**Hand-over after the visit to the fibre-optics customer**

They align fibres and small lenses under a microscope and glue them in place. They need a six-axis parallel-kinematic positioning stage: one small platform on a low base. We expect 80 a year.

**Motion and load**
- Travel from the middle, one axis at a time: ±9 mm in X and Y, ±5 mm in Z, ±10° of tilt about X and Y, ±15° of twist.
- Payload 0.5 kg, centred on the platform (5 N down), and 2.5 N sideways at its top.
- Steps of 5 nm or finer; repeatability ±100 nm.
- 15 mm/s in X and Y with the payload and no side force.
- Glue cures overnight with the power off. The pose must hold.

**Room**
- Base at most 125 mm across; height at most 50 mm in mid-travel, to fit under the microscope.
- Apart from the cable, nothing may swing outside a 160 mm circle.
- At most 500 g with its plug, as it rides on a larger stage.
- A 20 mm light path through the middle, with the platform centred and level at any height.

**Connections**
- Bench: M6 threads on a 25 mm grid.
- On the base, their tool posts need M4 threads at (±15, -30) and (±22.5, -43) from the centre. A small accessory slide needs a 34 mm wide seat at the front.
- On the platform, their holders use four M2.5 holes on a 30 mm circle and their M1.6 hole chart.
- One cable, leaving on one side, with a 62-pole D-sub plug for the controller. At most 100 V on any wire.

**Use**
- Clean, dry laboratory at 20 to 25 °C.
- Wear must be adjustable without dismantling the stage.

**Cost and shop**
Aim for a works cost of 6,000 euros. We are a precision milling and grinding shop. We have no spark erosion, and two fitters do all the assembly by hand.

**Design reasoning**

**What the brief comes down to**

The hard combination is six axes in 50 mm of height, nanometre steps, and a pose that holds without power. The load cases are 5 N down through the centre and 2.5 N sideways at the platform's top.

**Six axes in 50 mm**

1. **Three towers carry one platform.** Stacked single-axis stages lose: three linear stages at 11 mm each take 33 mm, and the remaining 17 mm cannot hold base, platform and three rotary stages. Six struts need twelve joints, each a source of play. Three towers need three balls.

2. **Each tower has a driven radial slide, a driven tangential slide and a free guide on a ramp.** Radial motion against the ramp gives lift; lift at one tower gives tilt; the tangential slides give twist. The radial drives sit in beds fixed to the base, so only three leads must flex.

3. **The ramp rises at 30°.** A tower carries (5 + 0.4 N of platform)/3 + 0.1 N of carriage = 1.9 N. Its radial drive needs 1.9 x tan 30° = 1.1 N, or about 1.2 N with the side force's tipping. At 45° it would need 1.9 N, some 70% more. At 20°, 5 mm of lift would take 13.7 mm of slide travel.

4. **The balls stand at radius 27.5 mm.** A 10° tilt lifts a ball 4.8 mm, which takes about 8.1 mm of radial travel; 15° of twist takes 7.1 mm of tangential travel. At radius 40, the tilt alone would take 12 mm. The driven slides get ±10.5 mm and the guides ±12.5 mm.

**Slides 11.3 mm high**

5. **All nine slides share their rails.** A driven stage is bed 4, rails 4, gap 0.3 and carriage 3 mm. Rollers 1.5 mm across run crossed between two outer rails and one centre rail that has both inner grooves. One outer rail (1,440 a year) and one centre rail (720) serve everywhere, which suits the cost aim and our grinders. They are 420 steel, hardened to 55 HRC and ground.

6. **Play is removed by springs.** One outer rail's lip lies against a datum wall. Two leaf springs push the other rail at roller height, at an estimated 4.5 N each. The pair has about 62 N/mm, so 5 µm of settling costs only 0.3 N until the rail's screws fix the setting.

**Moving in nanometres, holding without power**

7. **Each driven slide has a stick-slip piezo drive.** A screw of 0.5 mm pitch would have to turn 1/100,000 of a revolution for 5 nm. A voice coil drops its load when switched off. Here a 2 x 2 x 4 mm stack moves an alumina pad that drags an alumina strip slowly and slips back fast.

8. **A coil spring sets the grip.** It is compressed from 4.2 to 3.4 mm at 22 N/mm, so it presses with about 17.5 N. At a friction of 0.3 that holds 5 N. The worst side force on one tangential drive is 2/3 x 2.5 = 1.7 N, and at 15° of twist the payload adds 1.1 x tan 15° = 0.3 N. The estimated push is 2.2 N at 10 mm/s and 1.5 N at 20 mm/s, still to be tested.

9. **The drive frame is milled.** Without erosion, the slot behind its beam is 1.05 mm wide. It is 420 steel at 34 HRC, with a 0.4 mm beam and a 0.25 mm hinge.

10. **The grip is adjustable from below.** A 1.5 mm key reaches the radial drives' screws through the base. It reaches the tangential ones through base, radial bed and centre rail, whose holes line up with the radial slide run 2.5 mm inward.

11. **An optical head reads a glass scale under each driven carriage.** The board sits on a milled step that sets the air gap to 0.9 mm, inside the head's specified 0.5 to 1.25 mm.

**Balls held down by springs**

12. **A spring pulls the platform onto each 3 mm ball.** The estimated pull is 1.3 N at least. In a bronze cone of 45° included angle, that holds 1.3/tan 22.5° = 3.1 N sideways. A 90° cone would hold 1.3 N, less than the 1.7 N needed when no payload helps. A bronze keeper winds the spring and stops it before an upward pull can overstrain it.

**Six leads, one cable**

13. **Channels in the base gather the leads under a cover.** They leave along +X in one 9.6 mm sleeve. Each tangential slide's flat lead hangs in a free loop, potted at the slide and gripped under the radial bed. The coax runs past the sensor board to the stack, so the board carries only 5 V. A separate lead earths the base.

**Making 80 a year**

- Base plate, cover, clamp, beds, cross slides, wedges, carriages and platform: milled 6061-T6, anodised. Casting tools would not pay. Rail seats, datum wall and sensor step are cut in one holding.
- Rails and drive frames: milled, hardened, ground.
- Ball studs: turned 420, hardened, ground. Ball seats: turned bronze.
- Hook plates, keepers and leaf springs: laser-cut; hook plates and leaf springs are then bent.
- Links and hold-down springs: bent from 301 wire. Pad springs: coiled.
- Sensor boards: four-layer FR4.
- Bought: roller cages, end screws, piezo stacks, alumina pads and strips, scales, read heads, plug and standard screws.

**Assembly and service**

1. Glue and preload the stacks in their frames. Fit frames and boards in the beds, solder and pot the leads.
2. Dowel the tangential and guide centre rails to their carriages; glue strip and scale on the tangential one.
3. Close the tangential slide and put in its pad spring and screw from below. Only then fit the radial centre rail, which covers them, glue on its strip and scale, and close and load the radial slide. Screw the guide bed to the wedge and close the guide. As each slide is closed, before it is loaded or covered, set its leaf springs by drag and tighten its rails.
4. Lay each flat lead in its channel, then screw its tower down from below. Lay the other leads; fit earth lug, cover and clamp.
5. Fit seats, hook plates and links to the platform, grease the seats and lower it onto the balls.
6. Lay in the hold-down springs and screw down the keepers.
7. Trim the six drives from below and calibrate. Before a carriage comes out, back its drive's screw off.

**Check against the brief**

- Travel: met; ±10 mm X and Y, ±5.5 mm Z, ±11.5° and ±13° tilt, ±19° twist, all within the strokes.
- Payload and side force: 1.2 N (radial) and 2.0 N (tangential) needed, plus 0.1 N of drag, against an estimated 2.2 N at 10 mm/s and 3.9 N at 1 kHz; to be tested.
- 5 nm steps and ±100 nm: to be tested.
- 15 mm/s with payload: 1.1 N needed, about 1.5 N expected even at 20 mm/s; to be tested.
- Unpowered hold: 5 N calculated against 2.0 N; overnight drift to be tested. A stack that discharges can shift its slide by up to 3.6 µm, so the controller must end each move at 0 V; not settled yet.
- Base and height: met, 110 of 125 mm and 45 of 50 mm.
- Swing: met; the wedge's corner reaches √(63.5² + 25.5²) = 68.4 mm, a 137 mm circle of the 160 mm allowed.
- Mass: 445 g estimated with a 35 g plug; to be weighed.
- Light path: met, 25 mm over the asked ±5 mm of height; at the top the radial end screws stay 38 - 15 - 1.6 - 8.7 = 12.7 mm from the axis.
- Bench, accessory and holder connections: met for M6 on the 25 mm grid, the 34 mm seat and M2.5 on the 30 mm circle; the M1.6 holes have yet to be compared with the customer's chart; the front M6 screw lies under the platform and needs a short angled key.
- Post threads: met, but a tall post would meet moving parts near the ends of travel. On an inner thread it would stop the 60 mm platform much sooner: a post only 4 mm thick leaves √(15² + 30²) - 30 - 2 = 1.5 mm of travel towards it. Question for the customer: how tall are these posts, and can they step outward below the platform?
- Cable, plug and 100 V: met, with one sleeve, 62 poles and a 0 to 100 V drive.
- Laboratory use: met; the open rails have no seals and rely on clean air. From 20 to 25 °C, 45 mm of aluminium would grow 45 x 0.023 x 5 = 5 µm. Question for the customer: how steady is the room while ±100 nm must hold?
- Adjustment without dismantling: met for the six drives, with the stage off the bench; not shown for the rails, whose wear is to be tested: tool access to their spring and rail screws in the finished stage must be worked out.
- Works cost: not costed; the sum against 6,000 euros has yet to be made. Shared rails, three equal towers and milled drive frames serve it.
- Two fitters: their hours for 80 a year are still to be worked out.

**Trade-offs I accept**

- A full side force leaves too little push for 20 mm/s.
- 0.5 kg more than about 24 mm off centre, between two towers, can lift the far ball.
- Only 0.4 mm of wall lies above the leaf springs' screws.
- The read head's type is still open and must be fixed before release; the sensor step follows its gap.
- Only its screws locate the cable clamp.

design.py (build123d, millimetres) builds the pieces and their assembly, and ends with product, the parts list, where each made piece names the folder of its shop programs. Its other words: bodies: what moves as one, the first standing still; joins: how the copies of a body hold; joints: a tree, each at 0 in the pose drawn; flexible: thin and springy; stops: copies that meet at the end of a range; loops: pins that close a linkage; couples: gears, screws, belts and cables; cables: drawn only; order: each copy with the way it comes from, and how far; show: about six seconds of the product at work; bends: pressed aside as the other moves; in_place: wound, tied or threaded where it sits; carries: the load of its use; yearly: how many are made in a year; spec: the ratings, loads, sizes and flows of such a product; drives: what moves each axis; tools: tool points with their payload; tolerances: datums, sizes and fits that matter, by piece. Part 1 of 2:

FILE: design.py
"""Six-axis parallel piezo positioner, 110 across and 45 high.

Three towers stand on a round base. Each is a driven radial slide, a driven tangential slide and
a free guide on a 30 degree ramp, and carries the platform on one spring-loaded ball.
A slide's own axes are x along its stroke and z up, with z = 0 on the seat of its outer rails.
"""
import functools
import math

from build123d import *


# Threads and holes
PITCH = {1.6: 0.35, 2: 0.4, 2.5: 0.45, 3: 0.5, 4: 0.7}
CLEARANCE = {1.6: 1.8, 2: 2.2, 3: 3.4, 6: 6.6}
DRILL_ANGLE = 140
EDGE = 0.3  # edge breaks and lead-ins

# Base plate
BASE_D, BASE_H, OPENING_D = 110, 7, 25
MOUNT_HOLES = [(0, -25), (25, 25), (-25, 25)]  # M6 on a 25 mm breadboard grid
MOUNT_BORE_D, MOUNT_BORE_DEPTH = 11, 4.5
POST_HOLES = [(side * x, y) for x, y in ((15, -30), (22.5, -43)) for side in (-1, 1)]  # M4, for tool posts
POST_SINK_D = 4.8
SEAT_W, SEAT_Y, SEAT_DEPTH, SEAT_CORNER = 34, -38, 0.7, 1.6  # front seat for an accessory slide
TROUGH_W, TROUGH_DEPTH, TROUGH_RELIEF_INSET = 5, 2.5, 1.1
SEAT_HOLES = [(side * x, y) for x, y in ((12.5, -45), (12.5, -50.5), (7.5, -52)) for side in (-1, 1)]  # M2
WELL_AT, WELL_D, WELL_RIM_R = (46, -14.5), 9.5, 1  # takes the white lead down, beside each tower
CHANNEL_FLOOR, CHANNEL_W, TRUNK_W = 1.8, 3.4, 6.4  # lead channels
RING_R, RING_W, RING_ANGLES = 16.5, 5.4, (-15, 180)
NOOK_D, NOOK_INSET = 1.6, 0.3  # reliefs at the corners of the radial beds' pockets
BED_PLAY, POCKET_SHIFT = 0.1, 0.09  # a bed is pushed against the -y wall of its pocket, where 0.01 is left for the anodising
FIX_BORE_D, FIX_BORE_DEPTH = 4.2, 2.1
EARTH_AT, EARTH_ANGLE, EARTH_FLOOR, EARTH_POCKET_D, EARTH_SLOT_L = (30, 9), -35, 2.8, 6.5, 10  # under the wire cover

# Wire cover, sleeve and clamp
COVER_H, COVER_R, COVER_NOTCH_R, COVER_SLOT_W, COVER_SLOTS_L = 2.5, 20.6, 7.5, 3, (12, 12, 17)
COVER_TAIL_R, COVER_TAIL_X, COVER_TAIL_Y = 43.5, 9.5, (-2.9, 35)
COVER_SCREWS = [(-10, -13.7), (10, -13.7), (14, 25), (36, 10)]
COVER_CORNER, COVER_SINK_D = 1.6, 4.5
SLEEVE_D, SLEEVE_X, SLEEVE_Y, SLEEVE_Z = 9.6, 44, 1, 6.9
SLEEVE_BED_D, SLEEVE_BED_X, SLEEVE_BED_Z = 10, 46, 7.1
CLAMP_X, CLAMP_L, CLAMP_W, CLAMP_H, CLAMP_CORNER = 49, 7, 21, 5.5, 2
CLAMP_SQUEEZE, CLAMP_SCREW_Y, CLAMP_TAP = 1.2, 7.8, (4, 4.7)  # 18% of the rubber over and under the leads
BUSH_END_X, BUNDLE_W = 52.5, 5.7  # silicone wound round the leads

# Slides: all nine share rails and screws
SLIDE_L, SLIDE_W, BED_H, CARRIAGE_H, WING_GAP = 30, 17, 4, 3, 0.3
RAIL_W, RAIL_H, RAIL_PITCH = 4.1, 4, 10
RAIL_HOLE_Y, RAIL_BORE_D, RAIL_BORE_DEPTH = 1.85, 3.2, 1.3
RAIL_HOLES_X = (-RAIL_PITCH, 0, RAIL_PITCH)
OUTER_HOLE_Y = SLIDE_W / 2 - RAIL_HOLE_Y
RAIL_TAP = (2.9, 3.5)  # depths of thread and drill for a rail screw
END_SCREW_Y, END_SCREW_L, END_HEAD_D, END_HEAD_H, END_TAP = 1.9, 1.8, 3.7, 1.6, (2.4, 3)
ROLLER_D, ROLLER_L, ROLLER_PITCH, ROLLER_Y = 1.5, 1.4, 2.25, SLIDE_W / 4
ROLLERS, GUIDE_ROLLERS, TURNING_ROLLER, ROLLER_PLAY = 8, 7, 4, 0.03
VEE_ROOT = ROLLER_Y - ROLLER_D / math.sqrt(2)
RELIEF_W, RELIEF_Y, VEE_FLARE_D = 0.4, 3.1, 2.16  # run-out for the grinding wheel, and a flare at each end for the rollers
CAGE_T, CAGE_H, CAGE_END_L, CAGE_END_W = 0.2, 3.2, 0.9, 1.3
STROKE, GUIDE_STROKE = 10.5, 12.5  # each way; a cage is as much shorter than its rails
GUTTER_W, GUTTER_DEPTH = 8.8, 0.8  # room under the centre rail
SIDE_HOLE_D, SIDE_HOLE_DEPTH, SIDE_HOLE_Z, SIDE_HOLES_X, SIDE_END_X = 1.5, 2, -1.2, (-5, 5), 13.5
SCALLOP_DEPTH, SCALLOP_R, SCALLOP_FLAT, SCALLOP_H, NICK_H = 0.3, 1, 1.8, 2.3, 0.5  # round the inner side holes, and nicks along a bed's foot
# Each outer rail has a ground lip that reaches down into the bed. On the -y side it lies against the datum wall, which gives
# the slide its direction. On the +y side, under the gib rail, it hangs free.
LIP_L, LIP_T, LIP_H, LIP_RELIEF, LIP_PLAY = 12, 0.7, 1.8, 0.2, 0.1
BAY_L, BAY_DEPTH, POCKET_CORNER = 14.6, 2.1, 1.1
DATUM_Y = SLIDE_W / 2 - RAIL_W + LIP_T
# Each gib screw presses the knee of a leaf spring. The leaf's foot stands in a slot of the bed, and its tip pushes the gib rail
# from within, at the height of the rollers, so the rail stays flat. A sixth of a turn past touch gives 4.5 N at each tip, at 580 MPa.
# Both leaves have 62 N/mm together: 5 um of settling changes the preload by 0.3 N. The rail's screws then keep the setting.
LEAF_W, LEAF_T, LEAF_BEND_R, LEAF_FREE, LEAF_KNEE_Y, LEAF_TIP_Y = 2.4, 0.25, 1.2, 2.6, 6.45, 6  # free, it is bent 2.6 degrees more
LEAF_SLOT_L, LEAF_SLOT_Y, LEAF_SLOT_DEPTH, LEAF_SLOT_CORNER = 3.6, 6.6, 3.4, 0.55  # in the bed
LEAF_POCKET_L, LEAF_POCKET_W, LEAF_POCKET_DEPTH = 4.1, 1.6, 2.3  # in the rail's seat
GIB_SCREW_L, STACK_SCREW_L = 2, 2.5  # M1.6
# The centre rail has both inner grooves. Two dowels square it to its carriage; its screws stay open beside strip and scale.
DOWEL_D, DOWEL_L, DOWEL_DRILL, DOWEL_SLIP = 2, 4, 1.8, 2.01  # pressed into H7 holes of the carriage or wedge
DOWEL_SLOT_L, DOWEL_SLOT_W = 2.4, 2.02  # one dowel of each pair stands in a slot, which takes 0.2 of error in their pitch
RAIL_DOWEL_IN, RAIL_DOWEL_HOLE = 1.2, (1.4, 1.9)
STRIP_W, STRIP_T, GLUE_LINE = 1.6, 0.5, 0.02
SCALE_L, SCALE_W, SCALE_SINK = 29, 2.6, 0.3  # the scale lies against the edge of a rebate, and ends 0.5 short of each end screw

# Where the slides stand in a tower
TOWER_ANGLES = (90, 210, 330)
RADIAL_R, TANGENT_R = 38, 44.5
RADIAL_Z = BASE_H + BED_H
CROSS_H = CARRIAGE_H + BED_H
TANGENT_Z = RADIAL_Z + RAIL_H + WING_GAP + CROSS_H
RAMP, RAMP_R, RAMP_Z = 30, 39.5, 28.6  # middle of the guide bed's underside

# Radial bed, cross slide, wedge, guide
BLOCK_H = CROSS_H + WING_GAP  # of radial bed and cross slide alike
BED_SINK = BLOCK_H - BED_H  # the radial bed stands so deep in the base
FIX_X, FIX_TAP = 13, (4, 4.6)  # M2 from below
TONGUE_HOLE_R, TONGUE_FILLET = 33, 1.6
DRIVER_HOLE_R, DRIVER_HOLE_D = 33.5, 2.2  # through the tongue, to the screws of the radial gib rail
WEDGE_TIP, WEDGE_STEP, WEDGE_HOLES_Y, WEDGE_HOLE_Z = 5.5, 0.7, (-13.3, 0, 13.3), 3
FLANK_HOLES_X, FLANK_HOLE_Y, FLANK_HOLE_D, FLANK_HOLE_DEPTH = (10, 13.3), 9.5, 1.2, 1.5  # beside the guide bed
GUIDE_SCREWS, GUIDE_DOWELS = [(5.5, 2.8), (11, -2.8)], [(2.5, -3.2), (12, 3.2)]  # uncovered with the guide run down
GUIDE_TAP, GUIDE_DOWEL_HOLE = (3.7, 4.3), (2.2, 2.8)
RIDER_W, RIDER_H, RIDER_END_X, RIDER_WINDOW_X, RIDER_HOLE_Z, RIDER_TAP = 8.4, 3.5, 12.5, 3.2, 2, (1.6, 2.2)
RIDER_CROWN_Z = 44.2  # its high corner is cut level, under the platform's top
DIP_X, DIP_DEPTH = (-1.4, 2.2), 0.7  # floor of a dip with 45 degree flanks, for lug and hook screws when the platform tilts and twists at once

# Stick-slip drive
# A set screw presses the stack against the frame's cross beam until the pad has advanced 0.017: 64 N, or 16 MPa, and is then
# locked with epoxy. The beam carries a short strut on a hinge, and a coil spring presses the domed pad at its tip on the strip with 17.5 N.
# Hinge and spring together have 55 N/mm, and follow wear. The pad's stroke is 3.6 um, and it holds 5 N.
# The frame's lowest modes are 18 kHz sideways and 45 kHz along the stroke. At a friction of 0.3 it pushes at least
# 3.9 N at 1 kHz, and at 8 kHz 2.2 N at 10 mm/s and 1.5 N at 20 mm/s; toward -x, which lifts the platform, about 1 N more.
DRIVE_Y, DRIVE_FLOOR, DRIVE_POCKET_X = -0.6, -3.5, (-12.5, 14.1)
FRAME_X, FRAME_W, FRAME_TOP, FRAME_CORNER, FRAME_SCREW_AT, FRAME_SCREW_Z = (6.2, 14), 8.9, -0.8, 1.2, (9.8, 3.1), -5.8
FRAME_SLOT, FRAME_FILLET = 1.05, 0.51
BEAM_T, BEAM_SPAN, BEAM_LIFT, FOOT_X = 0.4, 7, 0.4, 7.2  # the beam stands clear of the floor
STRUT_W, STRUT_H, HINGE_X, HINGE_T = 2.2, 1, (4.3, 5.9), 0.25
PIEZO, PIEZO_L, PIEZO_CAP, PIEZO_Z, CRADLE_PLAY = 2, 4, 0.8, -1.95, 0.05  # only its front face and its steel cap bear, and are glued
WINDOW_W, WINDOW_L = 3.2, 4.25  # right through the frame: the ceramic has 0.55 of air below and 0.6 at each side
PIEZO_X = FRAME_X[0] + BEAM_T
CAP_END_X = PIEZO_X + PIEZO_L + PIEZO_CAP
PAD_X, PAD_D, PAD_H, PAD_SEAT_D = 1.5, 1.5, 0.5, 1.55  # within the rollers' span over the whole stroke
PAD_DOME_R = 20  # it bears on a spot 0.22 across, at 690 MPa, which stays on the dome up to 0.12 of error in height
PAD_Z = -GLUE_LINE - STRIP_T - PAD_H
PAD_SEAT_Z = PAD_Z - GLUE_LINE
PAD_SPRING_WIRE, PAD_SPRING_D, PAD_SPRING_COILS, PAD_SPRING_FREE = 0.48, 2.4, 3.5, 4.2  # 22 N/mm
PLUG_L, PLUG_SINK = 2, 0.1  # the M3 preload screw under the spring
PLUG_Z = PLUG_SINK - BLOCK_H
PAD_SPRING_L = FRAME_TOP - STRUT_H - PLUG_Z - PLUG_L
# All six preload screws are set from under the finished robot, with a straight 1.5 mm key. A radial one stands over a hole in the base.
# A tangential one is reached through base, radial bed and centre rail, whose holes line up with the radial slide run 2.5 inward;
# a recess in the rail lets it be backed off until its spring is slack.
KEY_HOLE_D, KEY_WAY_D, KEY_RUN, KEY_RECESS_DEPTH = 1.9, 2.2, -2.5, 1

# Sensor board: one edge lies against the datum wall
BOARD_X, BOARD_W, BOARD_T, BOARD_CORNER = (-12.3, -0.6), 9.4, 0.8, 1.2
BOARD_HOLES = [(-10, 2.2), (-2.9, 2.2)]
HEAD_X, HEAD_Y, HEAD_W, HEAD_H = -3.2, -2.6, 3, 0.9  # as soldered; under the middle of the scale's tracks, and clear of the datum rail's lip
SCALE_Y, SCALE_Z = SCALE_W / 2 - RAIL_W, SCALE_SINK - STRIP_T  # its grating faces the read head
TRACK_INSET = SCALE_Y + SCALE_W / 2 - HEAD_Y  # from the scale's edge in the rebate to the middle of its tracks
# The board lies on a step of the drive pocket, cut in one holding with the rail seats, which sets the read head's air gap.
AIR_GAP, STEP_X, STEP_TOLERANCE = 0.9, -0.3, 0.05
BOARD_Z = SCALE_Z - AIR_GAP - HEAD_H - BOARD_T
LEAD_END_X, SOLDER_X, LEAD_Y, LEAD_NOTCH_W = -11, -10.4, -2.2, 2.6  # the cores are soldered to pads, and the lead is potted in its notch
LEAD_Z, RIBBON_Z, LEAD_NOTCH_DEPTH, ANCHOR_L, ANCHOR_W = -1.8, -1.6, -BOARD_Z, 4.2, 1.1  # a cross slot keys the epoxy in the notch
BOARD_SLOT_W = 1.2  # a round lead's lowest strand rises through this slot in the board's edge

# Platform
HEIGHT, PLATFORM_D, PLATFORM_H = 45, 60, 6
LUG_R, LUG_W, LUG_H, LUG_CORNER, LUG_ROOT = 34, 15, 3.2, 0.6, 2.1
RECESS_R, RECESS_CORNER = 24.8, 3.1
CORE_PCD = 30  # four M2.5
GRID_SIZES = [(30, 30), (35, 35), (25, 15), (15, 25)]  # M1.6 at the corners of each
GROUP_HOLES = [(22.5, 0), (24.3, -12), (24.3, 12)]  # M1.6, six times round
PLATFORM_TAP = (3.2, 3.8)

# Ball joint and its preload
BALL_R, BALL_Z, BALL_D = 27.5, 40.9, 3
STUD_Z, STUD_COLLAR_D, STUD_COLLAR_H, STUD_NECK_D, STUD_NECK_FILLET = 34.2, 2.7, 1, 1.4, 1
STUD_SHANK_D, STUD_SHANK_L, STUD_HOLE_D, STUD_HOLE_DEPTH, STUD_SPOT_D = 1.75, 2.3, 1.8, 2.4, 3
CUP_D, CUP_H, CUP_TOP, CUP_BORE_D, CUP_POCKET_D = 4.45, 3.6, 44, 2, 4.5  # its bore is filled with grease
CUP_ANGLE = 45  # steep enough to hold 3 N sideways on the least preload
HOOK_R, HOOK_SCREW_Y, HOOK_T, HOOK_BEND_R = 31, 5, 0.5, 0.5
HOOK_EYE_D, HOOK_BRIDGE_X, HOOK_BRIDGE_W, HOOK_WINDOW_W, HOOK_WINDOW_X = 3.8, 2.7, 8.6, 4.8, 1.2
TAB_W, TAB_TIP_W, TAB_DROP, TAB_HOLE_D, TAB_HOLE_DROP = 2.8, 1.8, 2.8, 0.9, 1.5
LINK_WIRE, LINK_R, LINK_Z = 0.5, 1.15, 39
LINK_L, LINK_HOOK_R, LINK_TIP, LINK_LEAN = 3, 0.75, 20, 6  # a C, open outward
# A double torsion spring lies in a nest of the guide carriage, and its bow pulls the link down with 1.6 N, 1.3 to 1.9 N over the tilt.
# The keeper, screwed down last, winds both coils up 47 degrees, side by side: the 33 mm of wire in each is strained 0.5%.
# The keeper's nose stops the bow 0.3 beyond full tilt and bears 12 N; there the wire is strained 0.6%, to 1200 MPa.
COIL_WIRE, COIL_D, COIL_TURNS, COIL_PITCH, COIL_X, COIL_WOUND = 0.4, 2.1, 5, 0.42, 3.4, 47
BOW_R, TAIL_L = 0.6, 3.8
NEST_L, NEST_W, NEST_FLOOR, NEST_CORNER, TAIL_WAY_W, TAIL_WAY_X, LEG_WAY_W, LEG_WAY_X = 2.7, 6.6, 0.5, 0.55, 1.15, 7.8, 4.4, -6.4
KEEPER_T, KEEPER_SINK, KEEPER_PLAY, KEEPER_CORNER, KEEPER_END_X, KEEPER_SCREW_X = 0.6, 0.3, 0.1, 0.8, 8.55, 6.7  # its screw stays under the platform's top
NOSE_X, NOSE_W = -1.9, 3  # it passes between the hook screws' heads
NEST_X, KEEPER_Z = COIL_X - NEST_L / 2, RIDER_H - KEEPER_SINK

# Leads
STRAND_D, STRAND_PITCH, LEAD_D, LEAD_BEND = 0.6, 0.62, 1.6, 5.5
STRAND_Z, BLACK_Z, LEAD_DIVES = 2.6, 5.2, (11, 11, 18)
STRAND_END_Z = BOARD_Z + BOARD_T + STRAND_D / 2
RISE_X, STRAND_OUT_Z, EARTH_OUT_Z, BLACK_OUT_Z = 38, 4.5, 5.3, 6.2  # the leads rise to the bush
RING_LANES, TRUNK_LANES, FEED_BEND, ENTRY_R = (17.7, 15.4), (1.9, 0, -1.9), 3, 21.5
FEED_Y, FEED_SWAY_R = -5.2, 7.5  # under a radial bed the white lead keeps clear of the key's holes
GRIP_W, GRIP_H = 3, 2.2  # silicone wound round the white lead; the radial bed squeezes it by 0.3, or 19% of the rubber
LOOP = [(47, -18, 20.9), (48.4, -23, 20.7), (49.8, -27.4, 18.6), (50.2, -29, 14.5), (49.8, -26.8, 10.4), (48.5, -22, 8.9), (47, -17, 7.7), (46.2, -13, 4.6), (46, -10, 2.8)]
COAX_Y, PIEZO_WIRE_D = 0.35, 0.2  # the coax is tacked to the board with epoxy, between chips and screw heads
COAX_ON_BOARD = [(-9.4, -1.2), (-7.9, -0.05), (-6.6, COAX_Y), (-5, COAX_Y), (-2.5, COAX_Y), (-0.4, 0.85)]
COAX_WAY = [*[(x, y, STRAND_END_Z) for x, y in COAX_ON_BOARD], (1.2, 1.25, -2.15), (2.5, 0.85, -2.7), (3.4, 0, -3.1)]
SLEEVE_RUN = [(56, 1, 6.9), (72, 0.8, 5.9), (86, 0, 5.4), (101, -1, 5.4), (116, -1.2, 5.4), (136, -2.8, 5.4)]
EARTH_D, LUG_RING_D, LUG_T, LUG_L, LUG_BARREL_D, LUG_BARREL_L, LOCK_WASHER_T = 1, 4.5, 0.4, 7, 1.6, 3.5, 0.3
HOOD_X, HOOD_Y, HOOD_L, HOOD_W, HOOD_H = 152, -3.5, 40, 70, 14
HOOD_NECK_W, HOOD_NECK_L, HOOD_FLANK_L, HOOD_BORE_L = 16, 7, 12, 14
SHELL_W, SHELL_H, SHELL_L, SHELL_WALL, SHELL_SLANT, JACK_PITCH, JACK_D = 56.2, 9.2, 6, 0.4, 80, 63.5, 2.8  # D-sub shell size 4

UP = (Align.CENTER, Align.CENTER, Align.MIN)
DOWN = (Align.CENTER, Align.CENTER, Align.MAX)
FLIP = Rot(180, 0, 0)
TOWERS = [Rot(0, 0, angle) for angle in TOWER_ANGLES]
ON_RADIAL = Pos(RADIAL_R, 0, RADIAL_Z)
ON_TANGENT = Pos(TANGENT_R, 0, TANGENT_Z) * Rot(0, 0, 90)
ON_WEDGE = Pos(TANGENT_R, 0, TANGENT_Z + RAIL_H)
ON_RAMP = Pos(RAMP_R, 0, RAMP_Z) * Rot(0, -RAMP, 0)
ON_GUIDE = ON_RAMP * Pos(0, 0, BED_H)
ON_RIDER = ON_GUIDE * Pos(0, 0, RAIL_H)
RAMP_IN_WEDGE = ON_WEDGE.inverse() * ON_RAMP
STUD_IN_RIDER = ON_RIDER.inverse() * Pos(BALL_R, 0, STUD_Z)
ON_LINK = Pos(HOOK_R, 0, LINK_Z) * Rot(0, -LINK_LEAN, 0) * Rot(90, 0, 0)
ON_COIL = ON_RIDER * Pos(COIL_X, 0, KEEPER_Z - (COIL_D + COIL_WIRE) / 2)

OUTER_HOLES = [(x, side * OUTER_HOLE_Y) for side in (-1, 1) for x in RAIL_HOLES_X]
CENTRE_SCREWS, CENTRE_DOWELS = ([(x, y) for x in (-RAIL_PITCH, RAIL_PITCH)] for y in (RAIL_HOLE_Y, -RAIL_HOLE_Y))
FIX_HOLES = [(x * FIX_X, y * OUTER_HOLE_Y) for x in (-1, 1) for y in (-1, 1)]
FRAME_HOLES, PRELOAD_HOLE = [(FRAME_SCREW_AT[0], DRIVE_Y + side * FRAME_SCREW_AT[1]) for side in (-1, 1)], (PAD_X, DRIVE_Y)
TONGUE_Y = TANGENT_R - RADIAL_R
RAIL_KEY_HOLE = (TONGUE_Y - DRIVE_Y, PAD_X)
BED_KEY_HOLE = (RAIL_KEY_HOLE[0] + KEY_RUN, PAD_X)
TONGUE_SCREWS, TONGUE_DOWELS = ([(y, TONGUE_Y - x) for x, y in row] for row in (CENTRE_SCREWS, CENTRE_DOWELS))
WEDGE_SCREWS, WEDGE_DOWELS = ([(-y, x) for x, y in row] for row in (CENTRE_SCREWS, CENTRE_DOWELS))
TONGUE_HOLE, DRIVER_HOLE = (0, TANGENT_R - TONGUE_HOLE_R), (OUTER_HOLE_Y, TANGENT_R - DRIVER_HOLE_R)
FLANK_HOLES = [(x, side * FLANK_HOLE_Y) for side in (-1, 1) for x in FLANK_HOLES_X]
RIDER_HOLES = [(-RIDER_END_X, 0), (RIDER_END_X, 0)]
NOOKS = [(x * (SLIDE_L / 2 - NOOK_INSET), y * (SLIDE_W / 2 - NOOK_INSET)) for x in (-1, 1) for y in (-1, 1)]
CLAMP_SCREWS = [(CLAMP_X, SLEEVE_Y + side * CLAMP_SCREW_Y) for side in (-1, 1)]


def turned(point, angle):
    """A point in plan, turned about the middle."""
    v = Vector(*point).rotate(Axis.Z, angle)
    return v.X, v.Y


PLATFORM_HOLES = [(sx * w / 2, sy * h / 2) for w, h in GRID_SIZES for sx in (-1, 1) for sy in (-1, 1)]
PLATFORM_HOLES += [turned(p, 30 + 60 * k) for k in range(6) for p in GROUP_HOLES]
TOWER_SCREWS = [turned((RADIAL_R + x, y), angle) for angle in TOWER_ANGLES for x, y in FIX_HOLES]
TOWER_NOOKS = [turned((RADIAL_R + x, y), angle) for angle in TOWER_ANGLES for x, y in NOOKS]
PRELOAD_WAYS, KEY_WAYS = ([turned((RADIAL_R + x, y), angle) for angle in TOWER_ANGLES] for x, y in (PRELOAD_HOLE, BED_KEY_HOLE))
WELLS = [turned(WELL_AT, angle) for angle in TOWER_ANGLES]
CORE_HOLES = [turned((CORE_PCD / 2, 0), 45 + 90 * k) for k in range(4)]
HOOK_HOLES = [turned((HOOK_R, side * HOOK_SCREW_Y), angle) for angle in TOWER_ANGLES for side in (-1, 1)]


# Features that many pieces share; each cuts down from the current locations

def bored(d, depth):
    Cylinder(d / 2, depth, align=DOWN, mode=Mode.SUBTRACT)


def drilled(d, depth):
    bored(d, depth)
    point = d / 2 / math.tan(math.radians(DRILL_ANGLE / 2))
    with Locations((0, 0, -depth)):
        Cone(0, d / 2, point, align=DOWN, mode=Mode.SUBTRACT)


def tapped(m, thread, drill):
    bored(m, thread)
    drilled(m - PITCH[m], drill)


def reamed(d, ream, drill):
    bored(d, ream)
    drilled(DOWEL_DRILL, drill)


def countersunk(d):
    Cone(0, d / 2, d / 2, align=DOWN, mode=Mode.SUBTRACT)


def dowel_slot_outline(pair):
    """At the first dowel of a pair, and pointing at the second."""
    (x0, y0), (x1, y1) = pair
    with BuildSketch() as outline:
        with Locations((x0, y0)):
            SlotOverall(DOWEL_SLOT_L, DOWEL_SLOT_W, rotation=math.degrees(math.atan2(y1 - y0, x1 - x0)))
    return outline.sketch


def side_holes(xs, y, z):
    """Places on the long side face at y, pointing out of it."""
    return [Pos(x, y, z) * Rot(-math.copysign(90, y), 0, 0) for x in xs]


GIB_HOLES = side_holes(SIDE_HOLES_X, SLIDE_W / 2, SIDE_HOLE_Z)
PLAIN_SIDE_HOLES = side_holes((-SIDE_END_X, *SIDE_HOLES_X, SIDE_END_X), -SLIDE_W / 2, SIDE_HOLE_Z) + side_holes((-SIDE_END_X, SIDE_END_X), SLIDE_W / 2, SIDE_HOLE_Z)
SCALLOPS, NICKS = ([(x, side * (SLIDE_W / 2 - SCALLOP_DEPTH + SCALLOP_R)) for side in (-1, 1) for x in xs] for xs in (SIDE_HOLES_X, RAIL_HOLES_X))


# The ways of the leads through the base

@functools.cache
def lead_way(tower):
    """From under the inner end of a tower's radial slide, round the opening and out to the sleeve."""
    angle, lane = TOWER_ANGLES[tower], SLEEVE_Y + TRUNK_LANES[tower]
    start = turned((RADIAL_R + LEAD_END_X, LEAD_Y), angle)
    with BuildLine() as way:
        if tower == 2:  # next to the trunk: one bend
            feed = Line(start, turned((ENTRY_R, LEAD_Y), angle))
            last = JernArc(feed @ 1, feed % 1, (lane - (feed @ 1).Y) / (1 + math.cos(math.radians(angle))), 180 - angle)
        else:
            ring = RING_LANES[tower]
            lead_in = math.degrees(math.asin((LEAD_BEND - LEAD_Y) / (ring + LEAD_BEND)))
            lead_out = math.degrees(math.asin((LEAD_BEND + lane) / (ring + LEAD_BEND)))
            feed = Line(start, turned(((ring + LEAD_BEND) * math.cos(math.radians(lead_in)), LEAD_Y), angle))
            entry = JernArc(feed @ 1, feed % 1, LEAD_BEND, 90 - lead_in)
            lap = JernArc(entry @ 1, entry % 1, ring, lead_in + lead_out - angle)
            last = JernArc(lap @ 1, lap % 1, LEAD_BEND, 90 - lead_out)
        Line(last @ 1, (RISE_X, lane))
    return Wire(way.edges())


@functools.cache
def feed_way(tower):
    """From a tower's well, under its radial slide, to the start of its lead way."""
    angle, sway = TOWER_ANGLES[tower], math.acos(1 - (LEAD_Y - FEED_Y) / 2 / FEED_SWAY_R)
    with BuildLine() as way:
        across = Line(WELLS[tower], turned((WELL_AT[0], FEED_Y - FEED_BEND), angle))
        bend = JernArc(across @ 1, across % 1, FEED_BEND, 90)
        lane = Line(bend @ 1, turned((RADIAL_R + LEAD_END_X + 2 * FEED_SWAY_R * math.sin(sway), FEED_Y), angle))
        swerve = JernArc(lane @ 1, lane % 1, FEED_SWAY_R, -math.degrees(sway))
        JernArc(swerve @ 1, swerve % 1, FEED_SWAY_R, math.degrees(sway))
    return Wire(way.edges())


@functools.cache
def channel_outline():
    with BuildSketch() as outline:
        SlotArc(Edge.make_circle(RING_R, start_angle=RING_ANGLES[0], end_angle=RING_ANGLES[1]), RING_W)
        SlotCenterPoint(((RING_R + 1 + SLEEVE_X) / 2, SLEEVE_Y), (SLEEVE_X, SLEEVE_Y), TRUNK_W)
        for tower, well in enumerate(WELLS):
            bends = lead_way(tower).edges().filter_by(GeomType.CIRCLE)
            SlotArc(Wire([*feed_way(tower).edges(), lead_way(tower).order_edges()[0], *bends]), CHANNEL_W)
            with Locations(well):
                Circle(WELL_D / 2)
    return outline.sketch


ON_EARTH = Pos(*EARTH_AT, EARTH_FLOOR) * Rot(0, 0, EARTH_ANGLE)


def earth_pocket_outline():
    with BuildSketch() as outline:
        Circle(EARTH_POCKET_D / 2)
        SlotCenterPoint((EARTH_SLOT_L / 2, 0), (EARTH_SLOT_L, 0), CHANNEL_W)
    return ON_EARTH * outline.sketch


def trough_outline():
    with BuildSketch() as outline:
        with Locations((0, SEAT_Y - TROUGH_W / 2)):
            RectangleRounded(SEAT_W, TROUGH_W, SEAT_CORNER)
        with Locations(*[(side * (SEAT_W / 2 - TROUGH_RELIEF_INSET), SEAT_Y - TROUGH_RELIEF_INSET) for side in (-1, 1)]):
            Circle(SEAT_CORNER)
    return outline.sketch


def make_base_plate():
    with BuildPart() as base:
        with BuildSketch():
            Circle(BASE_D / 2)
            Circle(OPENING_D / 2, mode=Mode.SUBTRACT)
        extrude(amount=BASE_H)
        chamfer(base.edges().filter_by(GeomType.CIRCLE), EDGE)
        top = Plane.XY.offset(BASE_H)
        with Locations(top), Locations(*WELLS):
            bored(WELL_D, BASE_H - CHANNEL_FLOOR)
        fillet(base.edges(Select.LAST).group_by(Axis.Z)[-1], WELL_RIM_R)
        with BuildSketch(top):  # front seat
            with Locations((0, SEAT_Y)):
                RectangleRounded(SEAT_W, BASE_D / 4, SEAT_CORNER, align=(Align.CENTER, Align.MAX))
        extrude(amount=-SEAT_DEPTH, mode=Mode.SUBTRACT)
        extrude(top * trough_outline(), amount=TROUGH_DEPTH, dir=(0, 0, -1), mode=Mode.SUBTRACT)
        with BuildSketch(top):  # pockets for the radial beds
            with PolarLocations(RADIAL_R, 3, TOWER_ANGLES[0]), Locations((0, POCKET_SHIFT)):
                Rectangle(SLIDE_L + 2 * BED_PLAY, SLIDE_W + 2 * BED_PLAY)
            with Locations(*TOWER_NOOKS):
                Circle(NOOK_D / 2)
        extrude(amount=-BED_SINK, mode=Mode.SUBTRACT)
        extrude(Pos(0, 0, CHANNEL_FLOOR) * channel_outline(), amount=BASE_H, dir=(0, 0, 1), mode=Mode.SUBTRACT)
        extrude(earth_pocket_outline(), amount=BASE_H, dir=(0, 0, 1), mode=Mode.SUBTRACT)
        with Locations((SLEEVE_BED_X, SLEEVE_Y, SLEEVE_BED_Z)):
            Sphere(SLEEVE_BED_D / 2, rotation=(0, 90, 0), mode=Mode.SUBTRACT)
            Cylinder(SLEEVE_BED_D / 2, BASE_D / 4, rotation=(0, 90, 0), align=UP, mode=Mode.SUBTRACT)
        with Locations(top):
            with Locations(*MOUNT_HOLES):
                bored(MOUNT_BORE_D, MOUNT_BORE_DEPTH)
                bored(CLEARANCE[6], BASE_H)
            with Locations(*POST_HOLES):
                bored(4, BASE_H)
                countersunk(POST_SINK_D)
            with Locations(*SEAT_HOLES, *COVER_SCREWS, EARTH_AT):
                bored(2, BASE_H)
            with Locations(*PRELOAD_WAYS):
                bored(CLEARANCE[3], BASE_H)
            with Locations(*KEY_WAYS):
                bored(KEY_WAY_D, BASE_H)
        with Locations(*[Pos(*p) * FLIP for p in TOWER_SCREWS + CLAMP_SCREWS]):
            bored(FIX_BORE_D, FIX_BORE_DEPTH)
            bored(CLEARANCE[2], BASE_H)
    return base.part


@functools.cache
def cover_outline():
    with BuildSketch() as outline:
        with Locations((COVER_TAIL_X, COVER_TAIL_Y[0])):
            Rectangle(COVER_TAIL_R, COVER_TAIL_Y[1] - COVER_TAIL_Y[0], align=Align.MIN)
        Circle(COVER_TAIL_R, mode=Mode.INTERSECT)
        Circle(COVER_R)
        fillet([v for v in outline.vertices() if v.X > 0 and math.hypot(v.X, v.Y) > COVER_R - EDGE and abs(v.Y) > EDGE], COVER_CORNER)
        with Locations(MOUNT_HOLES[0]):
            Circle(COVER_NOTCH_R, mode=Mode.SUBTRACT)
        for tower in range(3):  # the black leads dive through these
            SlotArc(lead_way(tower).trim(0, COVER_SLOTS_L[tower] / lead_way(tower).length), COVER_SLOT_W, mode=Mode.SUBTRACT)
    return outline.sketch


def make_wire_cover():
    with BuildPart() as cover:
        extrude(cover_outline(), amount=COVER_H, dir=(0, 0, 1))
        with Locations((0, 0, COVER_H)):
            bored(OPENING_D, COVER_H)
            with Locations(MOUNT_HOLES[1]):
                bored(MOUNT_BORE_D, COVER_H)
            with Locations(*COVER_SCREWS):
                bored(CLEARANCE[2], COVER_H)
                countersunk(COVER_SINK_D)
    return cover.part


@functools.cache
def clamp_outline():
    with BuildSketch() as outline:
        Rectangle(CLAMP_W, CLAMP_H, align=(Align.CENTER, Align.MIN))
        fillet(outline.vertices().group_by(Axis.Y)[-1], CLAMP_CORNER)
        with Locations((0, SLEEVE_Z - CLAMP_SQUEEZE - BASE_H)):
            Circle(SLEEVE_D / 2, mode=Mode.SUBTRACT)
    return outline.sketch


def make_cable_clamp():
    with BuildPart() as clamp:
        extrude(Plane.YZ * clamp_outline(), amount=CLAMP_L / 2, both=True)
        with Locations(*[Pos(0, side * CLAMP_SCREW_Y) * FLIP for side in (-1, 1)]):
            tapped(2, *CLAMP_TAP)
    return clamp.part


def rail_ends(y):
    return [Pos(side * SLIDE_L / 2, y, RAIL_H / 2) * Rot(0, side * 90, 0) for side in (-1, 1)]


def cut_groove(side=1):
    """The rollers' vee in a rail's face, with the relief in its root and a flare at each end."""
    with Locations(Pos(0, 0, RAIL_H / 2) * Rot(-side * 90, 0, 0)):
        with Locations(*[Pos(end * SLIDE_L / 2, 0, RAIL_W) * Rot(0, 0, end * 90) for end in (-1, 1)]):
            countersunk(VEE_FLARE_D)
        with Locations((0, 0, RELIEF_Y)):
            Box(SLIDE_L, RELIEF_W, RAIL_W - RELIEF_Y, align=UP, mode=Mode.SUBTRACT)
        with Locations((0, 0, ROLLER_Y)):
            Box(SLIDE_L, ROLLER_D, ROLLER_D, rotation=(45, 0, 0), mode=Mode.SUBTRACT)


def leaf_pockets_outline():
    """For the tips of the gib springs; the datum rail has them too."""
    with BuildSketch() as outline:
        with Locations(*[(x, SLIDE_W / 2 - LEAF_TIP_Y - LEAF_POCKET_W / 2) for x in SIDE_HOLES_X]):
            SlotOverall(LEAF_POCKET_L, LEAF_POCKET_W)
    return outline.sketch


def make_rail():
    """Outer crossed roller rail: its back lies on y = 0."""
    with BuildPart() as rail:
        Box(SLIDE_L, RAIL_W, RAIL_H, align=(Align.CENTER, Align.MIN, Align.MIN))
        with Locations((0, RAIL_W - LIP_T / 2)):
            Box(LIP_L, LIP_T, LIP_H, align=DOWN)
        with Locations((0, RAIL_W - LIP_T - RELIEF_W / 2)):
            Box(SLIDE_L, RELIEF_W, LIP_RELIEF, align=UP, mode=Mode.SUBTRACT)
        cut_groove()
        extrude(leaf_pockets_outline(), amount=LEAF_POCKET_DEPTH, dir=(0, 0, 1), mode=Mode.SUBTRACT)
        with Locations(*[(x, RAIL_HOLE_Y, RAIL_H) for x in RAIL_HOLES_X]):
            bored(RAIL_BORE_D, RAIL_BORE_DEPTH)
            bored(CLEARANCE[1.6], RAIL_H)
        with Locations(*rail_ends(END_SCREW_Y)):
            tapped(1.6, *END_TAP)
    return rail.part


def make_centre_rail():
    with BuildPart() as rail:
        Box(SLIDE_L, 2 * RAIL_W, RAIL_H, align=UP)
        with Locations((0, SCALE_Y)):
            Box(SLIDE_L, SCALE_W, SCALE_SINK, align=UP, mode=Mode.SUBTRACT)
        for side in (-1, 1):
            cut_groove(side)
            with Locations(*rail_ends(side * END_SCREW_Y)):
                tapped(1.6, *END_TAP)
        with Locations(*[Pos(*p) * FLIP for p in CENTRE_SCREWS]):
            bored(RAIL_BORE_D, RAIL_BORE_DEPTH)
            bored(CLEARANCE[1.6], RAIL_H)
        extrude(Pos(0, 0, RAIL_H) * dowel_slot_outline(CENTRE_DOWELS), amount=RAIL_DOWEL_HOLE[0], dir=(0, 0, -1), mode=Mode.SUBTRACT)
        with Locations((*CENTRE_DOWELS[1], RAIL_H)):
            reamed(DOWEL_SLIP, *RAIL_DOWEL_HOLE)
        with Locations((*RAIL_KEY_HOLE, RAIL_H)):
            bored(RAIL_BORE_D, KEY_RECESS_DEPTH)
            bored(KEY_HOLE_D, RAIL_H)
    return rail.part


# The gib spring's inner face, in (y, z) of the slide: from the foot round the knee to the tip
LEAF_CENTRE = Vector(LEAF_KNEE_Y - LEAF_T - LEAF_BEND_R, SIDE_HOLE_Z)
LEAF_FOOT, LEAF_TIP = Vector(DATUM_Y, LEAF_T / 2 - LEAF_SLOT_DEPTH), Vector(LEAF_TIP_Y, RAIL_H / 2)
LEAF_FOOT_L, LEAF_TIP_L = (math.sqrt((end - LEAF_CENTRE).length**2 - LEAF_BEND_R**2) for end in (LEAF_FOOT, LEAF_TIP))
LEAF_FOOT_LEAN, LEAF_TIP_LEAN = ((end - LEAF_CENTRE).get_angle(Vector(1, 0)) - math.degrees(math.atan(leg / LEAF_BEND_R))
                                 for end, leg in ((LEAF_FOOT, LEAF_FOOT_L), (LEAF_TIP, LEAF_TIP_L)))


def make_gib_spring():
    with BuildPart() as leaf:
        with BuildSketch(Plane.YZ):
            with BuildLine():
                foot = PolarLine(LEAF_FOOT, LEAF_FOOT_L, 90 - LEAF_FOOT_LEAN)
                knee = JernArc(foot @ 1, foot % 1, LEAF_BEND_R, LEAF_FOOT_LEAN + LEAF_TIP_LEAN)
                Line(knee @ 1, LEAF_TIP)
                offset(amount=LEAF_T, side=Side.RIGHT)
            make_face()
        extrude(amount=LEAF_W / 2, both=True)
    return leaf.part


def bay_outline():
    """Room for the two rails' lips; its -y side is the datum wall."""
    with BuildSketch() as outline:
        with Locations((0, -DATUM_Y)):
            RectangleRounded(BAY_L, 2 * DATUM_Y + LIP_PLAY, POCKET_CORNER, align=(Align.CENTER, Align.MIN))
    return outline.sketch


def drive_pocket_outline(start):
    with BuildSketch() as outline:
        with Locations((start, -DATUM_Y)):
            RectangleRounded(DRIVE_POCKET_X[1] - start, DATUM_Y + GUTTER_W / 2, POCKET_CORNER, align=Align.MIN)
    return outline.sketch


# The whole pocket goes down to the sensor board's seat, and the part beyond the step to the drive frame's
DRIVE_POCKET_STEPS = [(DRIVE_POCKET_X[0], BOARD_Z), (STEP_X, DRIVE_FLOOR)]


def leaf_slots_outline(start):
    with BuildSketch() as outline:
        with Locations(*[(x, start) for x in SIDE_HOLES_X]):
            RectangleRounded(LEAF_SLOT_L, LEAF_SLOT_Y - start, LEAF_SLOT_CORNER, align=(Align.CENTER, Align.MIN))
    return outline.sketch


# Down to the bay's floor a gib spring's slot is open to the bay; below that, its inner wall bears the spring's foot
LEAF_SLOT_STEPS = [(GUTTER_W / 2, BAY_DEPTH), (DATUM_Y, LEAF_SLOT_DEPTH)]


def lead_notch_outline():
    with BuildSketch() as outline:
        with Locations(((DRIVE_POCKET_X[0] - SLIDE_L / 2) / 2, LEAD_Y)):
            Rectangle(SLIDE_L / 2 + DRIVE_POCKET_X[0], LEAD_NOTCH_W)
            SlotOverall(ANCHOR_L, ANCHOR_W, rotation=90)
    return outline.sketch


def scallops_outline():
    with BuildSketch() as outline:
        with Locations(*SCALLOPS):
            SlotCenterToCenter(SCALLOP_FLAT, 2 * SCALLOP_R)
    return outline.sketch


def cut_nicks():
    with Locations(*[(x, y, NICK_H - BED_H) for x, y in NICKS]):
        bored(2 * SCALLOP_R, BLOCK_H)


def cut_bed():
    """Gutter, bay, slots and side holes of any slide's bed."""
    Box(SLIDE_L, GUTTER_W, GUTTER_DEPTH, align=DOWN, mode=Mode.SUBTRACT)
    extrude(bay_outline(), amount=BAY_DEPTH, dir=(0, 0, -1), mode=Mode.SUBTRACT)
    for start, depth in LEAF_SLOT_STEPS:
        extrude(leaf_slots_outline(start), amount=depth, dir=(0, 0, -1), mode=Mode.SUBTRACT)
    extrude(scallops_outline(), amount=SCALLOP_H, dir=(0, 0, -1), mode=Mode.SUBTRACT)
    with Locations(*PLAIN_SIDE_HOLES):
        drilled(SIDE_HOLE_D, SIDE_HOLE_DEPTH)
    with Locations(*GIB_HOLES):
        bored(1.6, SLIDE_W / 2 - LEAF_SLOT_Y)


def cut_drive_room():
    """Pocket and holes for drive, sensor board and rails; the lead leaves by a notch toward -x."""
    for start, floor in DRIVE_POCKET_STEPS:
        extrude(drive_pocket_outline(start), amount=-floor, dir=(0, 0, -1), mode=Mode.SUBTRACT)
    with Locations((-SLIDE_L / 2, LEAD_Y)):
        Box(SLIDE_L / 2, LEAD_NOTCH_W, LEAD_NOTCH_DEPTH, align=DOWN, mode=Mode.SUBTRACT)
    extrude(lead_notch_outline(), amount=LEAD_NOTCH_DEPTH, dir=(0, 0, -1), mode=Mode.SUBTRACT)
    with Locations(*OUTER_HOLES):
        tapped(1.6, *RAIL_TAP)
    with Locations(*BOARD_HOLES):
        bored(1.6, BLOCK_H)
    with Locations(PRELOAD_HOLE):
        bored(3, BLOCK_H)
    with Locations(*[Pos(x, y, -BLOCK_H) * FLIP for x, y in FRAME_HOLES]):
        bored(RAIL_BORE_D, BLOCK_H + FRAME_SCREW_Z)
        bored(CLEARANCE[1.6], BLOCK_H)


def make_radial_bed():
    with BuildPart() as bed:
        Box(SLIDE_L, SLIDE_W, BLOCK_H, align=DOWN)
        chamfer(bed.edges().group_by(Axis.Z)[0], EDGE)
        cut_bed()
        cut_drive_room()
        cut_nicks()
        with Locations(BED_KEY_HOLE):
            bored(KEY_HOLE_D, BLOCK_H)
        with Locations(*[Pos(x, y, -BLOCK_H) * FLIP for x, y in FIX_HOLES]):
            tapped(2, *FIX_TAP)
    return bed.part


def cross_outline():
    with BuildSketch() as outline:
        Rectangle(SLIDE_L, SLIDE_W)
        with Locations((0, TONGUE_Y)):
            Rectangle(SLIDE_W, SLIDE_L)
        fillet([outline.vertices().sort_by_distance((side * SLIDE_W / 2, SLIDE_W / 2))[0] for side in (-1, 1)], TONGUE_FILLET)
    return outline.sketch

def make_cross_slide():
    """Bed of the tangential slide and carriage of the radial one; +y points to the middle of the base."""
    with BuildPart() as cross:
        Box(SLIDE_L, SLIDE_W, CROSS_H, align=DOWN)
        extrude(Pos(0, 0, -CROSS_H) * cross_outline(), amount=CARRIAGE_H, dir=(0, 0, 1))
        with Locations((0, TONGUE_Y, -CROSS_H)):
            Box(2 * RAIL_W, SLIDE_L, WING_GAP, align=DOWN)
        cut_bed()
        cut_drive_room()
        with Locations(*TONGUE_SCREWS):
            bored(1.6, BLOCK_H)
        with Locations(*TONGUE_DOWELS):
            bored(DOWEL_D, BLOCK_H)
        with Locations(TONGUE_HOLE):
            bored(2, BLOCK_H)
        with Locations(DRIVER_HOLE):
            bored(DRIVER_HOLE_D, BLOCK_H)
    return cross.part


def ramp_height(x, drop=0):
    """Height of the wedge at x, on the plane that lies so far under the guide bed."""
    origin = RAMP_IN_WEDGE.position
    return origin.Z + (x - origin.X) * math.tan(math.radians(RAMP)) - drop / math.cos(math.radians(RAMP))


def make_wedge():
    """Carriage of the tangential slide; +x points outward."""
    tip, back = -WEDGE_TIP, SLIDE_W / 2
    with BuildPart() as wedge:
        for drop, width in ((WEDGE_STEP, SLIDE_L), (0, SLIDE_W)):
            with BuildSketch(Plane.XZ):
                Polygon((tip, WING_GAP), (back, WING_GAP), (back, ramp_height(back, drop)), (tip, ramp_height(tip, drop)), align=None)
            extrude(amount=width / 2, both=True)
        Box(2 * RAIL_W, SLIDE_L, WING_GAP, align=UP)
        with Locations(*[Pos(*p) * FLIP for p in WEDGE_SCREWS]):
            bored(1.6, ramp_height(back))
        with Locations(*[Pos(*p) * FLIP for p in WEDGE_DOWELS]):
            bored(DOWEL_D, ramp_height(back))
        with Locations(*[Pos(back, y, WEDGE_HOLE_Z) * Rot(0, 90, 0) for y in WEDGE_HOLES_Y]):
            tapped(1.6, *END_TAP)
        with Locations(RAMP_IN_WEDGE):
            with Locations(*GUIDE_SCREWS):
                tapped(1.6, *GUIDE_TAP)
            with Locations(*GUIDE_DOWELS):
                reamed(DOWEL_D, *GUIDE_DOWEL_HOLE)
            with Locations(*[(x, y, -WEDGE_STEP) for x, y in FLANK_HOLES]):
                drilled(FLANK_HOLE_D, FLANK_HOLE_DEPTH)
    return wedge.part


def make_guide_bed():
    with BuildPart() as bed:
        Box(SLIDE_L, SLIDE_W, BED_H, align=DOWN)
        cut_bed()
        cut_nicks()
        with Locations(*OUTER_HOLES):
            bored(1.6, BED_H)
        with Locations(*GUIDE_SCREWS):
            bored(RAIL_BORE_D, BAY_DEPTH)
            bored(CLEARANCE[1.6], BED_H)
        extrude(dowel_slot_outline(GUIDE_DOWELS), amount=BED_H, dir=(0, 0, -1), mode=Mode.SUBTRACT)
        with Locations(GUIDE_DOWELS[1]):
            bored(DOWEL_SLIP, BED_H)
    return bed.part


def nest_outline():
    """Room for the hold-down spring's coils, its two tails, and its legs with the link."""
    from_left = (Align.MIN, Align.CENTER)
    with BuildSketch() as outline:
        with Locations((COIL_X, 0)):
            RectangleRounded(NEST_L, NEST_W, NEST_CORNER)
        with Locations(*[(NEST_X, side * (NEST_W - TAIL_WAY_W) / 2) for side in (-1, 1)]):
            RectangleRounded(TAIL_WAY_X - NEST_X, TAIL_WAY_W, NEST_CORNER, align=from_left)
        with Locations((LEG_WAY_X, 0)):
            RectangleRounded(COIL_X - LEG_WAY_X, LEG_WAY_W, POCKET_CORNER, align=from_left)
    return outline.sketch


def keeper_seat_outline():
    with BuildSketch() as outline:
        with Locations((NEST_X, 0)):
            RectangleRounded(KEEPER_END_X + KEEPER_PLAY - NEST_X, NEST_W, NEST_CORNER, align=(Align.MIN, Align.CENTER))
    return outline.sketch


RIDER_SIDE_HOLES, RIDER_WINDOWS = ([p for side in (-1, 1) for p in side_holes([x], side * RIDER_W / 2, RIDER_HOLE_Z)] for x in (-RIDER_END_X, RIDER_WINDOW_X))


def make_guide_carriage():
    with BuildPart() as rider:
        Box(SLIDE_L, RIDER_W, RIDER_H, align=UP)
        extrude(Pos(0, 0, NEST_FLOOR) * nest_outline(), amount=RIDER_H, dir=(0, 0, 1), mode=Mode.SUBTRACT)
        extrude(Pos(0, 0, KEEPER_Z) * keeper_seat_outline(), amount=KEEPER_SINK, dir=(0, 0, 1), mode=Mode.SUBTRACT)
        with BuildSketch(Plane.XZ):
            with Locations((sum(DIP_X) / 2, RIDER_H)):
                Trapezoid(DIP_X[1] - DIP_X[0] + 2 * DIP_DEPTH, DIP_DEPTH, 45, rotation=180, align=(Align.CENTER, Align.MIN))
        extrude(amount=RIDER_W, both=True, mode=Mode.SUBTRACT)
        with Locations((0, 0, RIDER_H)):
            with Locations(*CENTRE_SCREWS, *RIDER_HOLES):
                bored(1.6, RIDER_H)
            with Locations(*CENTRE_DOWELS):
                bored(DOWEL_D, RIDER_H)
            with Locations((KEEPER_SCREW_X, 0)):
                bored(2, RIDER_H)
        with Locations(*RIDER_SIDE_HOLES):
            tapped(1.6, *RIDER_TAP)
        with Locations(*RIDER_WINDOWS):
            bored(SIDE_HOLE_D, SIDE_HOLE_DEPTH)
        with Locations(STUD_IN_RIDER):  # the stud stands plumb
            Cylinder(STUD_SPOT_D / 2, RIDER_H, align=UP, mode=Mode.SUBTRACT)
            drilled(STUD_HOLE_D, STUD_HOLE_DEPTH)
        split(bisect_by=Plane(STUD_IN_RIDER).offset(RIDER_CROWN_Z - STUD_Z), keep=Keep.BOTTOM)
    return rider.part


@functools.cache
def frame_outline():
    """Frame and strut in plan, with x as on the slide."""
    front, back = FRAME_X
    with BuildSketch() as outline:
        with Locations((front, 0)):
            Rectangle(back - front, FRAME_W, align=(Align.MIN, Align.CENTER))
        fillet(outline.vertices().group_by(Axis.X)[-1], FRAME_CORNER)
        SlotCenterPoint((front, 0), (PAD_X, 0), STRUT_W)
        fillet([outline.vertices().sort_by_distance((front, side * STRUT_W / 2))[0] for side in (-1, 1)], FRAME_FILLET)
    return outline.sketch


def window_outline():
    """The slot behind the beam, and the room round the stack's ceramic."""
    with BuildSketch() as outline:
        with Locations((PIEZO_X + FRAME_SLOT / 2, 0)):
            SlotOverall(BEAM_SPAN, FRAME_SLOT, rotation=90)
        with Locations((PIEZO_X, 0)):
            RectangleRounded(WINDOW_L, WINDOW_W, FRAME_FILLET, align=(Align.MIN, Align.CENTER))
    return outline.sketch


def cradle_outline():
    """Close round the stack's cap."""
    with BuildSketch() as outline:
        with Locations((PIEZO_X, 0)):
            RectangleRounded(PIEZO_L + PIEZO_CAP + FRAME_FILLET, PIEZO + CRADLE_PLAY, FRAME_FILLET, align=(Align.MIN, Align.CENTER))
    return outline.sketch


STACK_SCREW_HOLE = Pos(FRAME_X[1], 0, PIEZO_Z) * Rot(0, 90, 0)


def make_drive_frame():
    height, strut_z = FRAME_TOP - DRIVE_FLOOR, FRAME_TOP - STRUT_H
    with BuildPart() as frame:
        extrude(Pos(0, 0, DRIVE_FLOOR) * frame_outline(), amount=height, dir=(0, 0, 1))
        with BuildSketch(Plane.XZ):
            for x, z in ((FOOT_X, DRIVE_FLOOR + BEAM_LIFT), (HINGE_X[1], strut_z)):  # steps of the underside
                with Locations((x, z)):
                    Rectangle(FRAME_X[1], height, align=Align.MAX)
            with Locations((HINGE_X[0], strut_z + HINGE_T)):
                RectangleRounded(HINGE_X[1] - HINGE_X[0], height, FRAME_FILLET, align=Align.MIN)
        extrude(amount=FRAME_W, both=True, mode=Mode.SUBTRACT)
        extrude(Pos(0, 0, DRIVE_FLOOR) * window_outline(), amount=height, dir=(0, 0, 1), mode=Mode.SUBTRACT)
        extrude(Pos(0, 0, PIEZO_Z - PIEZO / 2) * cradle_outline(), amount=height, dir=(0, 0, 1), mode=Mode.SUBTRACT)
        with Locations(*[(x, y - DRIVE_Y, FRAME_TOP) for x, y in FRAME_HOLES]):
            bored(1.6, height)
        with Locations((PAD_X, 0, FRAME_TOP)):
            bored(PAD_SEAT_D, FRAME_TOP - PAD_SEAT_Z)
        with Locations(STACK_SCREW_HOLE):
            bored(1.6, FRAME_X[1] - CAP_END_X)
    return frame.part


def make_pad_spring():
    with BuildPart() as spring:
        Cylinder(PAD_SPRING_D / 2, PAD_SPRING_L, align=UP)
        Cylinder(PAD_SPRING_D / 2 - PAD_SPRING_WIRE, PAD_SPRING_L, align=UP, mode=Mode.SUBTRACT)
    return spring.part


def make_sensor_board():
    with BuildPart() as board:
        with BuildSketch():
            with Locations((BOARD_X[0], -DATUM_Y)):
                RectangleRounded(BOARD_X[1] - BOARD_X[0], BOARD_W, BOARD_CORNER, align=Align.MIN)
            with Locations(*BOARD_HOLES):
                Circle(CLEARANCE[1.6] / 2, mode=Mode.SUBTRACT)
            SlotCenterPoint((BOARD_X[0], LEAD_Y), (LEAD_END_X - BOARD_SLOT_W / 2, LEAD_Y), BOARD_SLOT_W, mode=Mode.SUBTRACT)
        extrude(amount=BOARD_T)
    return board.part


@functools.cache
def lug_outline():
    with BuildSketch() as outline:
        Circle(PLATFORM_D / 2)
        with PolarLocations(LUG_R, 3, TOWER_ANGLES[0]):
            Rectangle(LUG_W, LUG_W, align=(Align.MAX, Align.CENTER))
        corners = outline.vertices()
        fillet([v for v in corners if math.hypot(v.X, v.Y) > LUG_R], LUG_CORNER)
        fillet([v for v in outline.vertices() if math.hypot(v.X, v.Y) < PLATFORM_D / 2 + EDGE and abs(v.Y) > EDGE], LUG_ROOT)
    return outline.sketch


@functools.cache
def skirt_outline():
    with BuildSketch() as outline:
        Circle(PLATFORM_D / 2)
        with PolarLocations(RECESS_R, 3, TOWER_ANGLES[0]):
            RectangleRounded(LUG_W, LUG_W, RECESS_CORNER, align=(Align.MIN, Align.CENTER), mode=Mode.SUBTRACT)
    return outline.sketch


def make_platform():
    """Its top face lies on z = 0."""
    with BuildPart() as platform:
        extrude(lug_outline(), amount=LUG_H, dir=(0, 0, -1))
        extrude(skirt_outline(), amount=PLATFORM_H, dir=(0, 0, -1))
        bored(OPENING_D, PLATFORM_H)
        countersunk(OPENING_D + 2 * EDGE)
        with Locations(*CORE_HOLES):
            bored(2.5, PLATFORM_H)
        with Locations(*HOOK_HOLES):
            bored(2, LUG_H)
        with Locations(*PLATFORM_HOLES):
            tapped(1.6, *PLATFORM_TAP)
        with Locations(*[tower * Pos(BALL_R, 0, CUP_TOP - HEIGHT) for tower in TOWERS]):
            bored(CUP_POCKET_D, CUP_H)
    return platform.part


@functools.cache
def stud_outline():
    """Half section in (radius, height), the shoulder on height 0."""
    centre, ball, neck = BALL_Z - STUD_Z, BALL_D / 2, STUD_NECK_D / 2
    throat = (neck, centre - math.sqrt(ball**2 - neck**2))
    with BuildSketch() as outline:
        with BuildLine():
            Polyline((0, centre + ball), (0, -STUD_SHANK_L), (STUD_SHANK_D / 2, -STUD_SHANK_L), (STUD_SHANK_D / 2, 0),
                     (STUD_COLLAR_D / 2, 0), (STUD_COLLAR_D / 2, STUD_COLLAR_H), throat)
            ThreePointArc(throat, (ball, centre), (0, centre + ball))
        make_face()
        fillet(outline.vertices().sort_by_distance(throat)[0], STUD_NECK_FILLET)
    return outline.sketch


def make_ball_stud():
    with BuildPart() as stud:
        revolve(Plane.XZ * stud_outline(), Axis.Z)
    return stud.part


CUP_SLOPE = math.tan(math.radians(CUP_ANGLE / 2))
CUP_MOUTH_D = 2 * CUP_SLOPE * (BALL_Z + BALL_D / 2 / math.sin(math.radians(CUP_ANGLE / 2)) - (CUP_TOP - CUP_H))
CUP_CONE_L = (CUP_MOUTH_D - CUP_BORE_D) / 2 / CUP_SLOPE


def make_ball_seat():
    """The mouth of the cone lies on z = 0."""
    with BuildPart() as cup:
        Cylinder(CUP_D / 2, CUP_H, align=DOWN)
        chamfer(cup.edges().filter_by(GeomType.CIRCLE).sort_by(Axis.Z)[0], EDGE)
        Cone(CUP_BORE_D / 2, CUP_MOUTH_D / 2, CUP_CONE_L, align=DOWN, mode=Mode.SUBTRACT)
        bored(CUP_BORE_D, CUP_H)
    return cup.part


HOOK_BEND_X = HOOK_T / 2 + HOOK_BEND_R


@functools.cache
def hook_outline():
    """The part of the hook plate that lies under the lug, with the root of its tab."""
    with BuildSketch() as outline:
        SlotCenterToCenter(2 * HOOK_SCREW_Y, HOOK_EYE_D, rotation=90)
        RectangleRounded(HOOK_BRIDGE_X, HOOK_BRIDGE_W, 1, align=(Align.MIN, Align.CENTER))
        with Locations((HOOK_WINDOW_X, 0)):
            Rectangle(HOOK_EYE_D, HOOK_WINDOW_W, align=(Align.MAX, Align.CENTER), mode=Mode.SUBTRACT)
        with Locations((HOOK_BEND_X, 0)):
            Rectangle(HOOK_WINDOW_X, TAB_W, align=(Align.MIN, Align.CENTER))
        with Locations((0, -HOOK_SCREW_Y), (0, HOOK_SCREW_Y)):
            Circle(CLEARANCE[2] / 2, mode=Mode.SUBTRACT)
    return outline.sketch


def make_hook_plate():
    knee = -HOOK_T - HOOK_BEND_R
    with BuildPart() as plate:
        extrude(hook_outline(), amount=HOOK_T, dir=(0, 0, -1))
        with BuildSketch(Plane.XZ):
            with Locations((HOOK_BEND_X, knee)):
                Circle(HOOK_BEND_R + HOOK_T)
                Circle(HOOK_BEND_R, mode=Mode.SUBTRACT)
                Rectangle(TAB_W, TAB_W, align=(Align.MAX, Align.MIN), mode=Mode.INTERSECT)
        extrude(amount=TAB_W / 2, both=True)
        with BuildSketch(Plane.YZ):
            Polygon((-TAB_W / 2, knee), (-TAB_TIP_W / 2, -TAB_DROP), (TAB_TIP_W / 2, -TAB_DROP), (TAB_W / 2, knee), align=None)
            with Locations((0, -TAB_HOLE_DROP)):
                Circle(TAB_HOLE_D / 2, mode=Mode.SUBTRACT)
        extrude(amount=HOOK_T / 2, both=True)
    return plate.part


LINK_TAPER = math.degrees(math.asin((LINK_R - LINK_HOOK_R) / LINK_L))
LINK_BOW, LINK_SPINE, LINK_HOOK = 180 - LINK_TIP + LINK_TAPER, LINK_L * math.cos(math.radians(LINK_TAPER)), 180 - LINK_TAPER
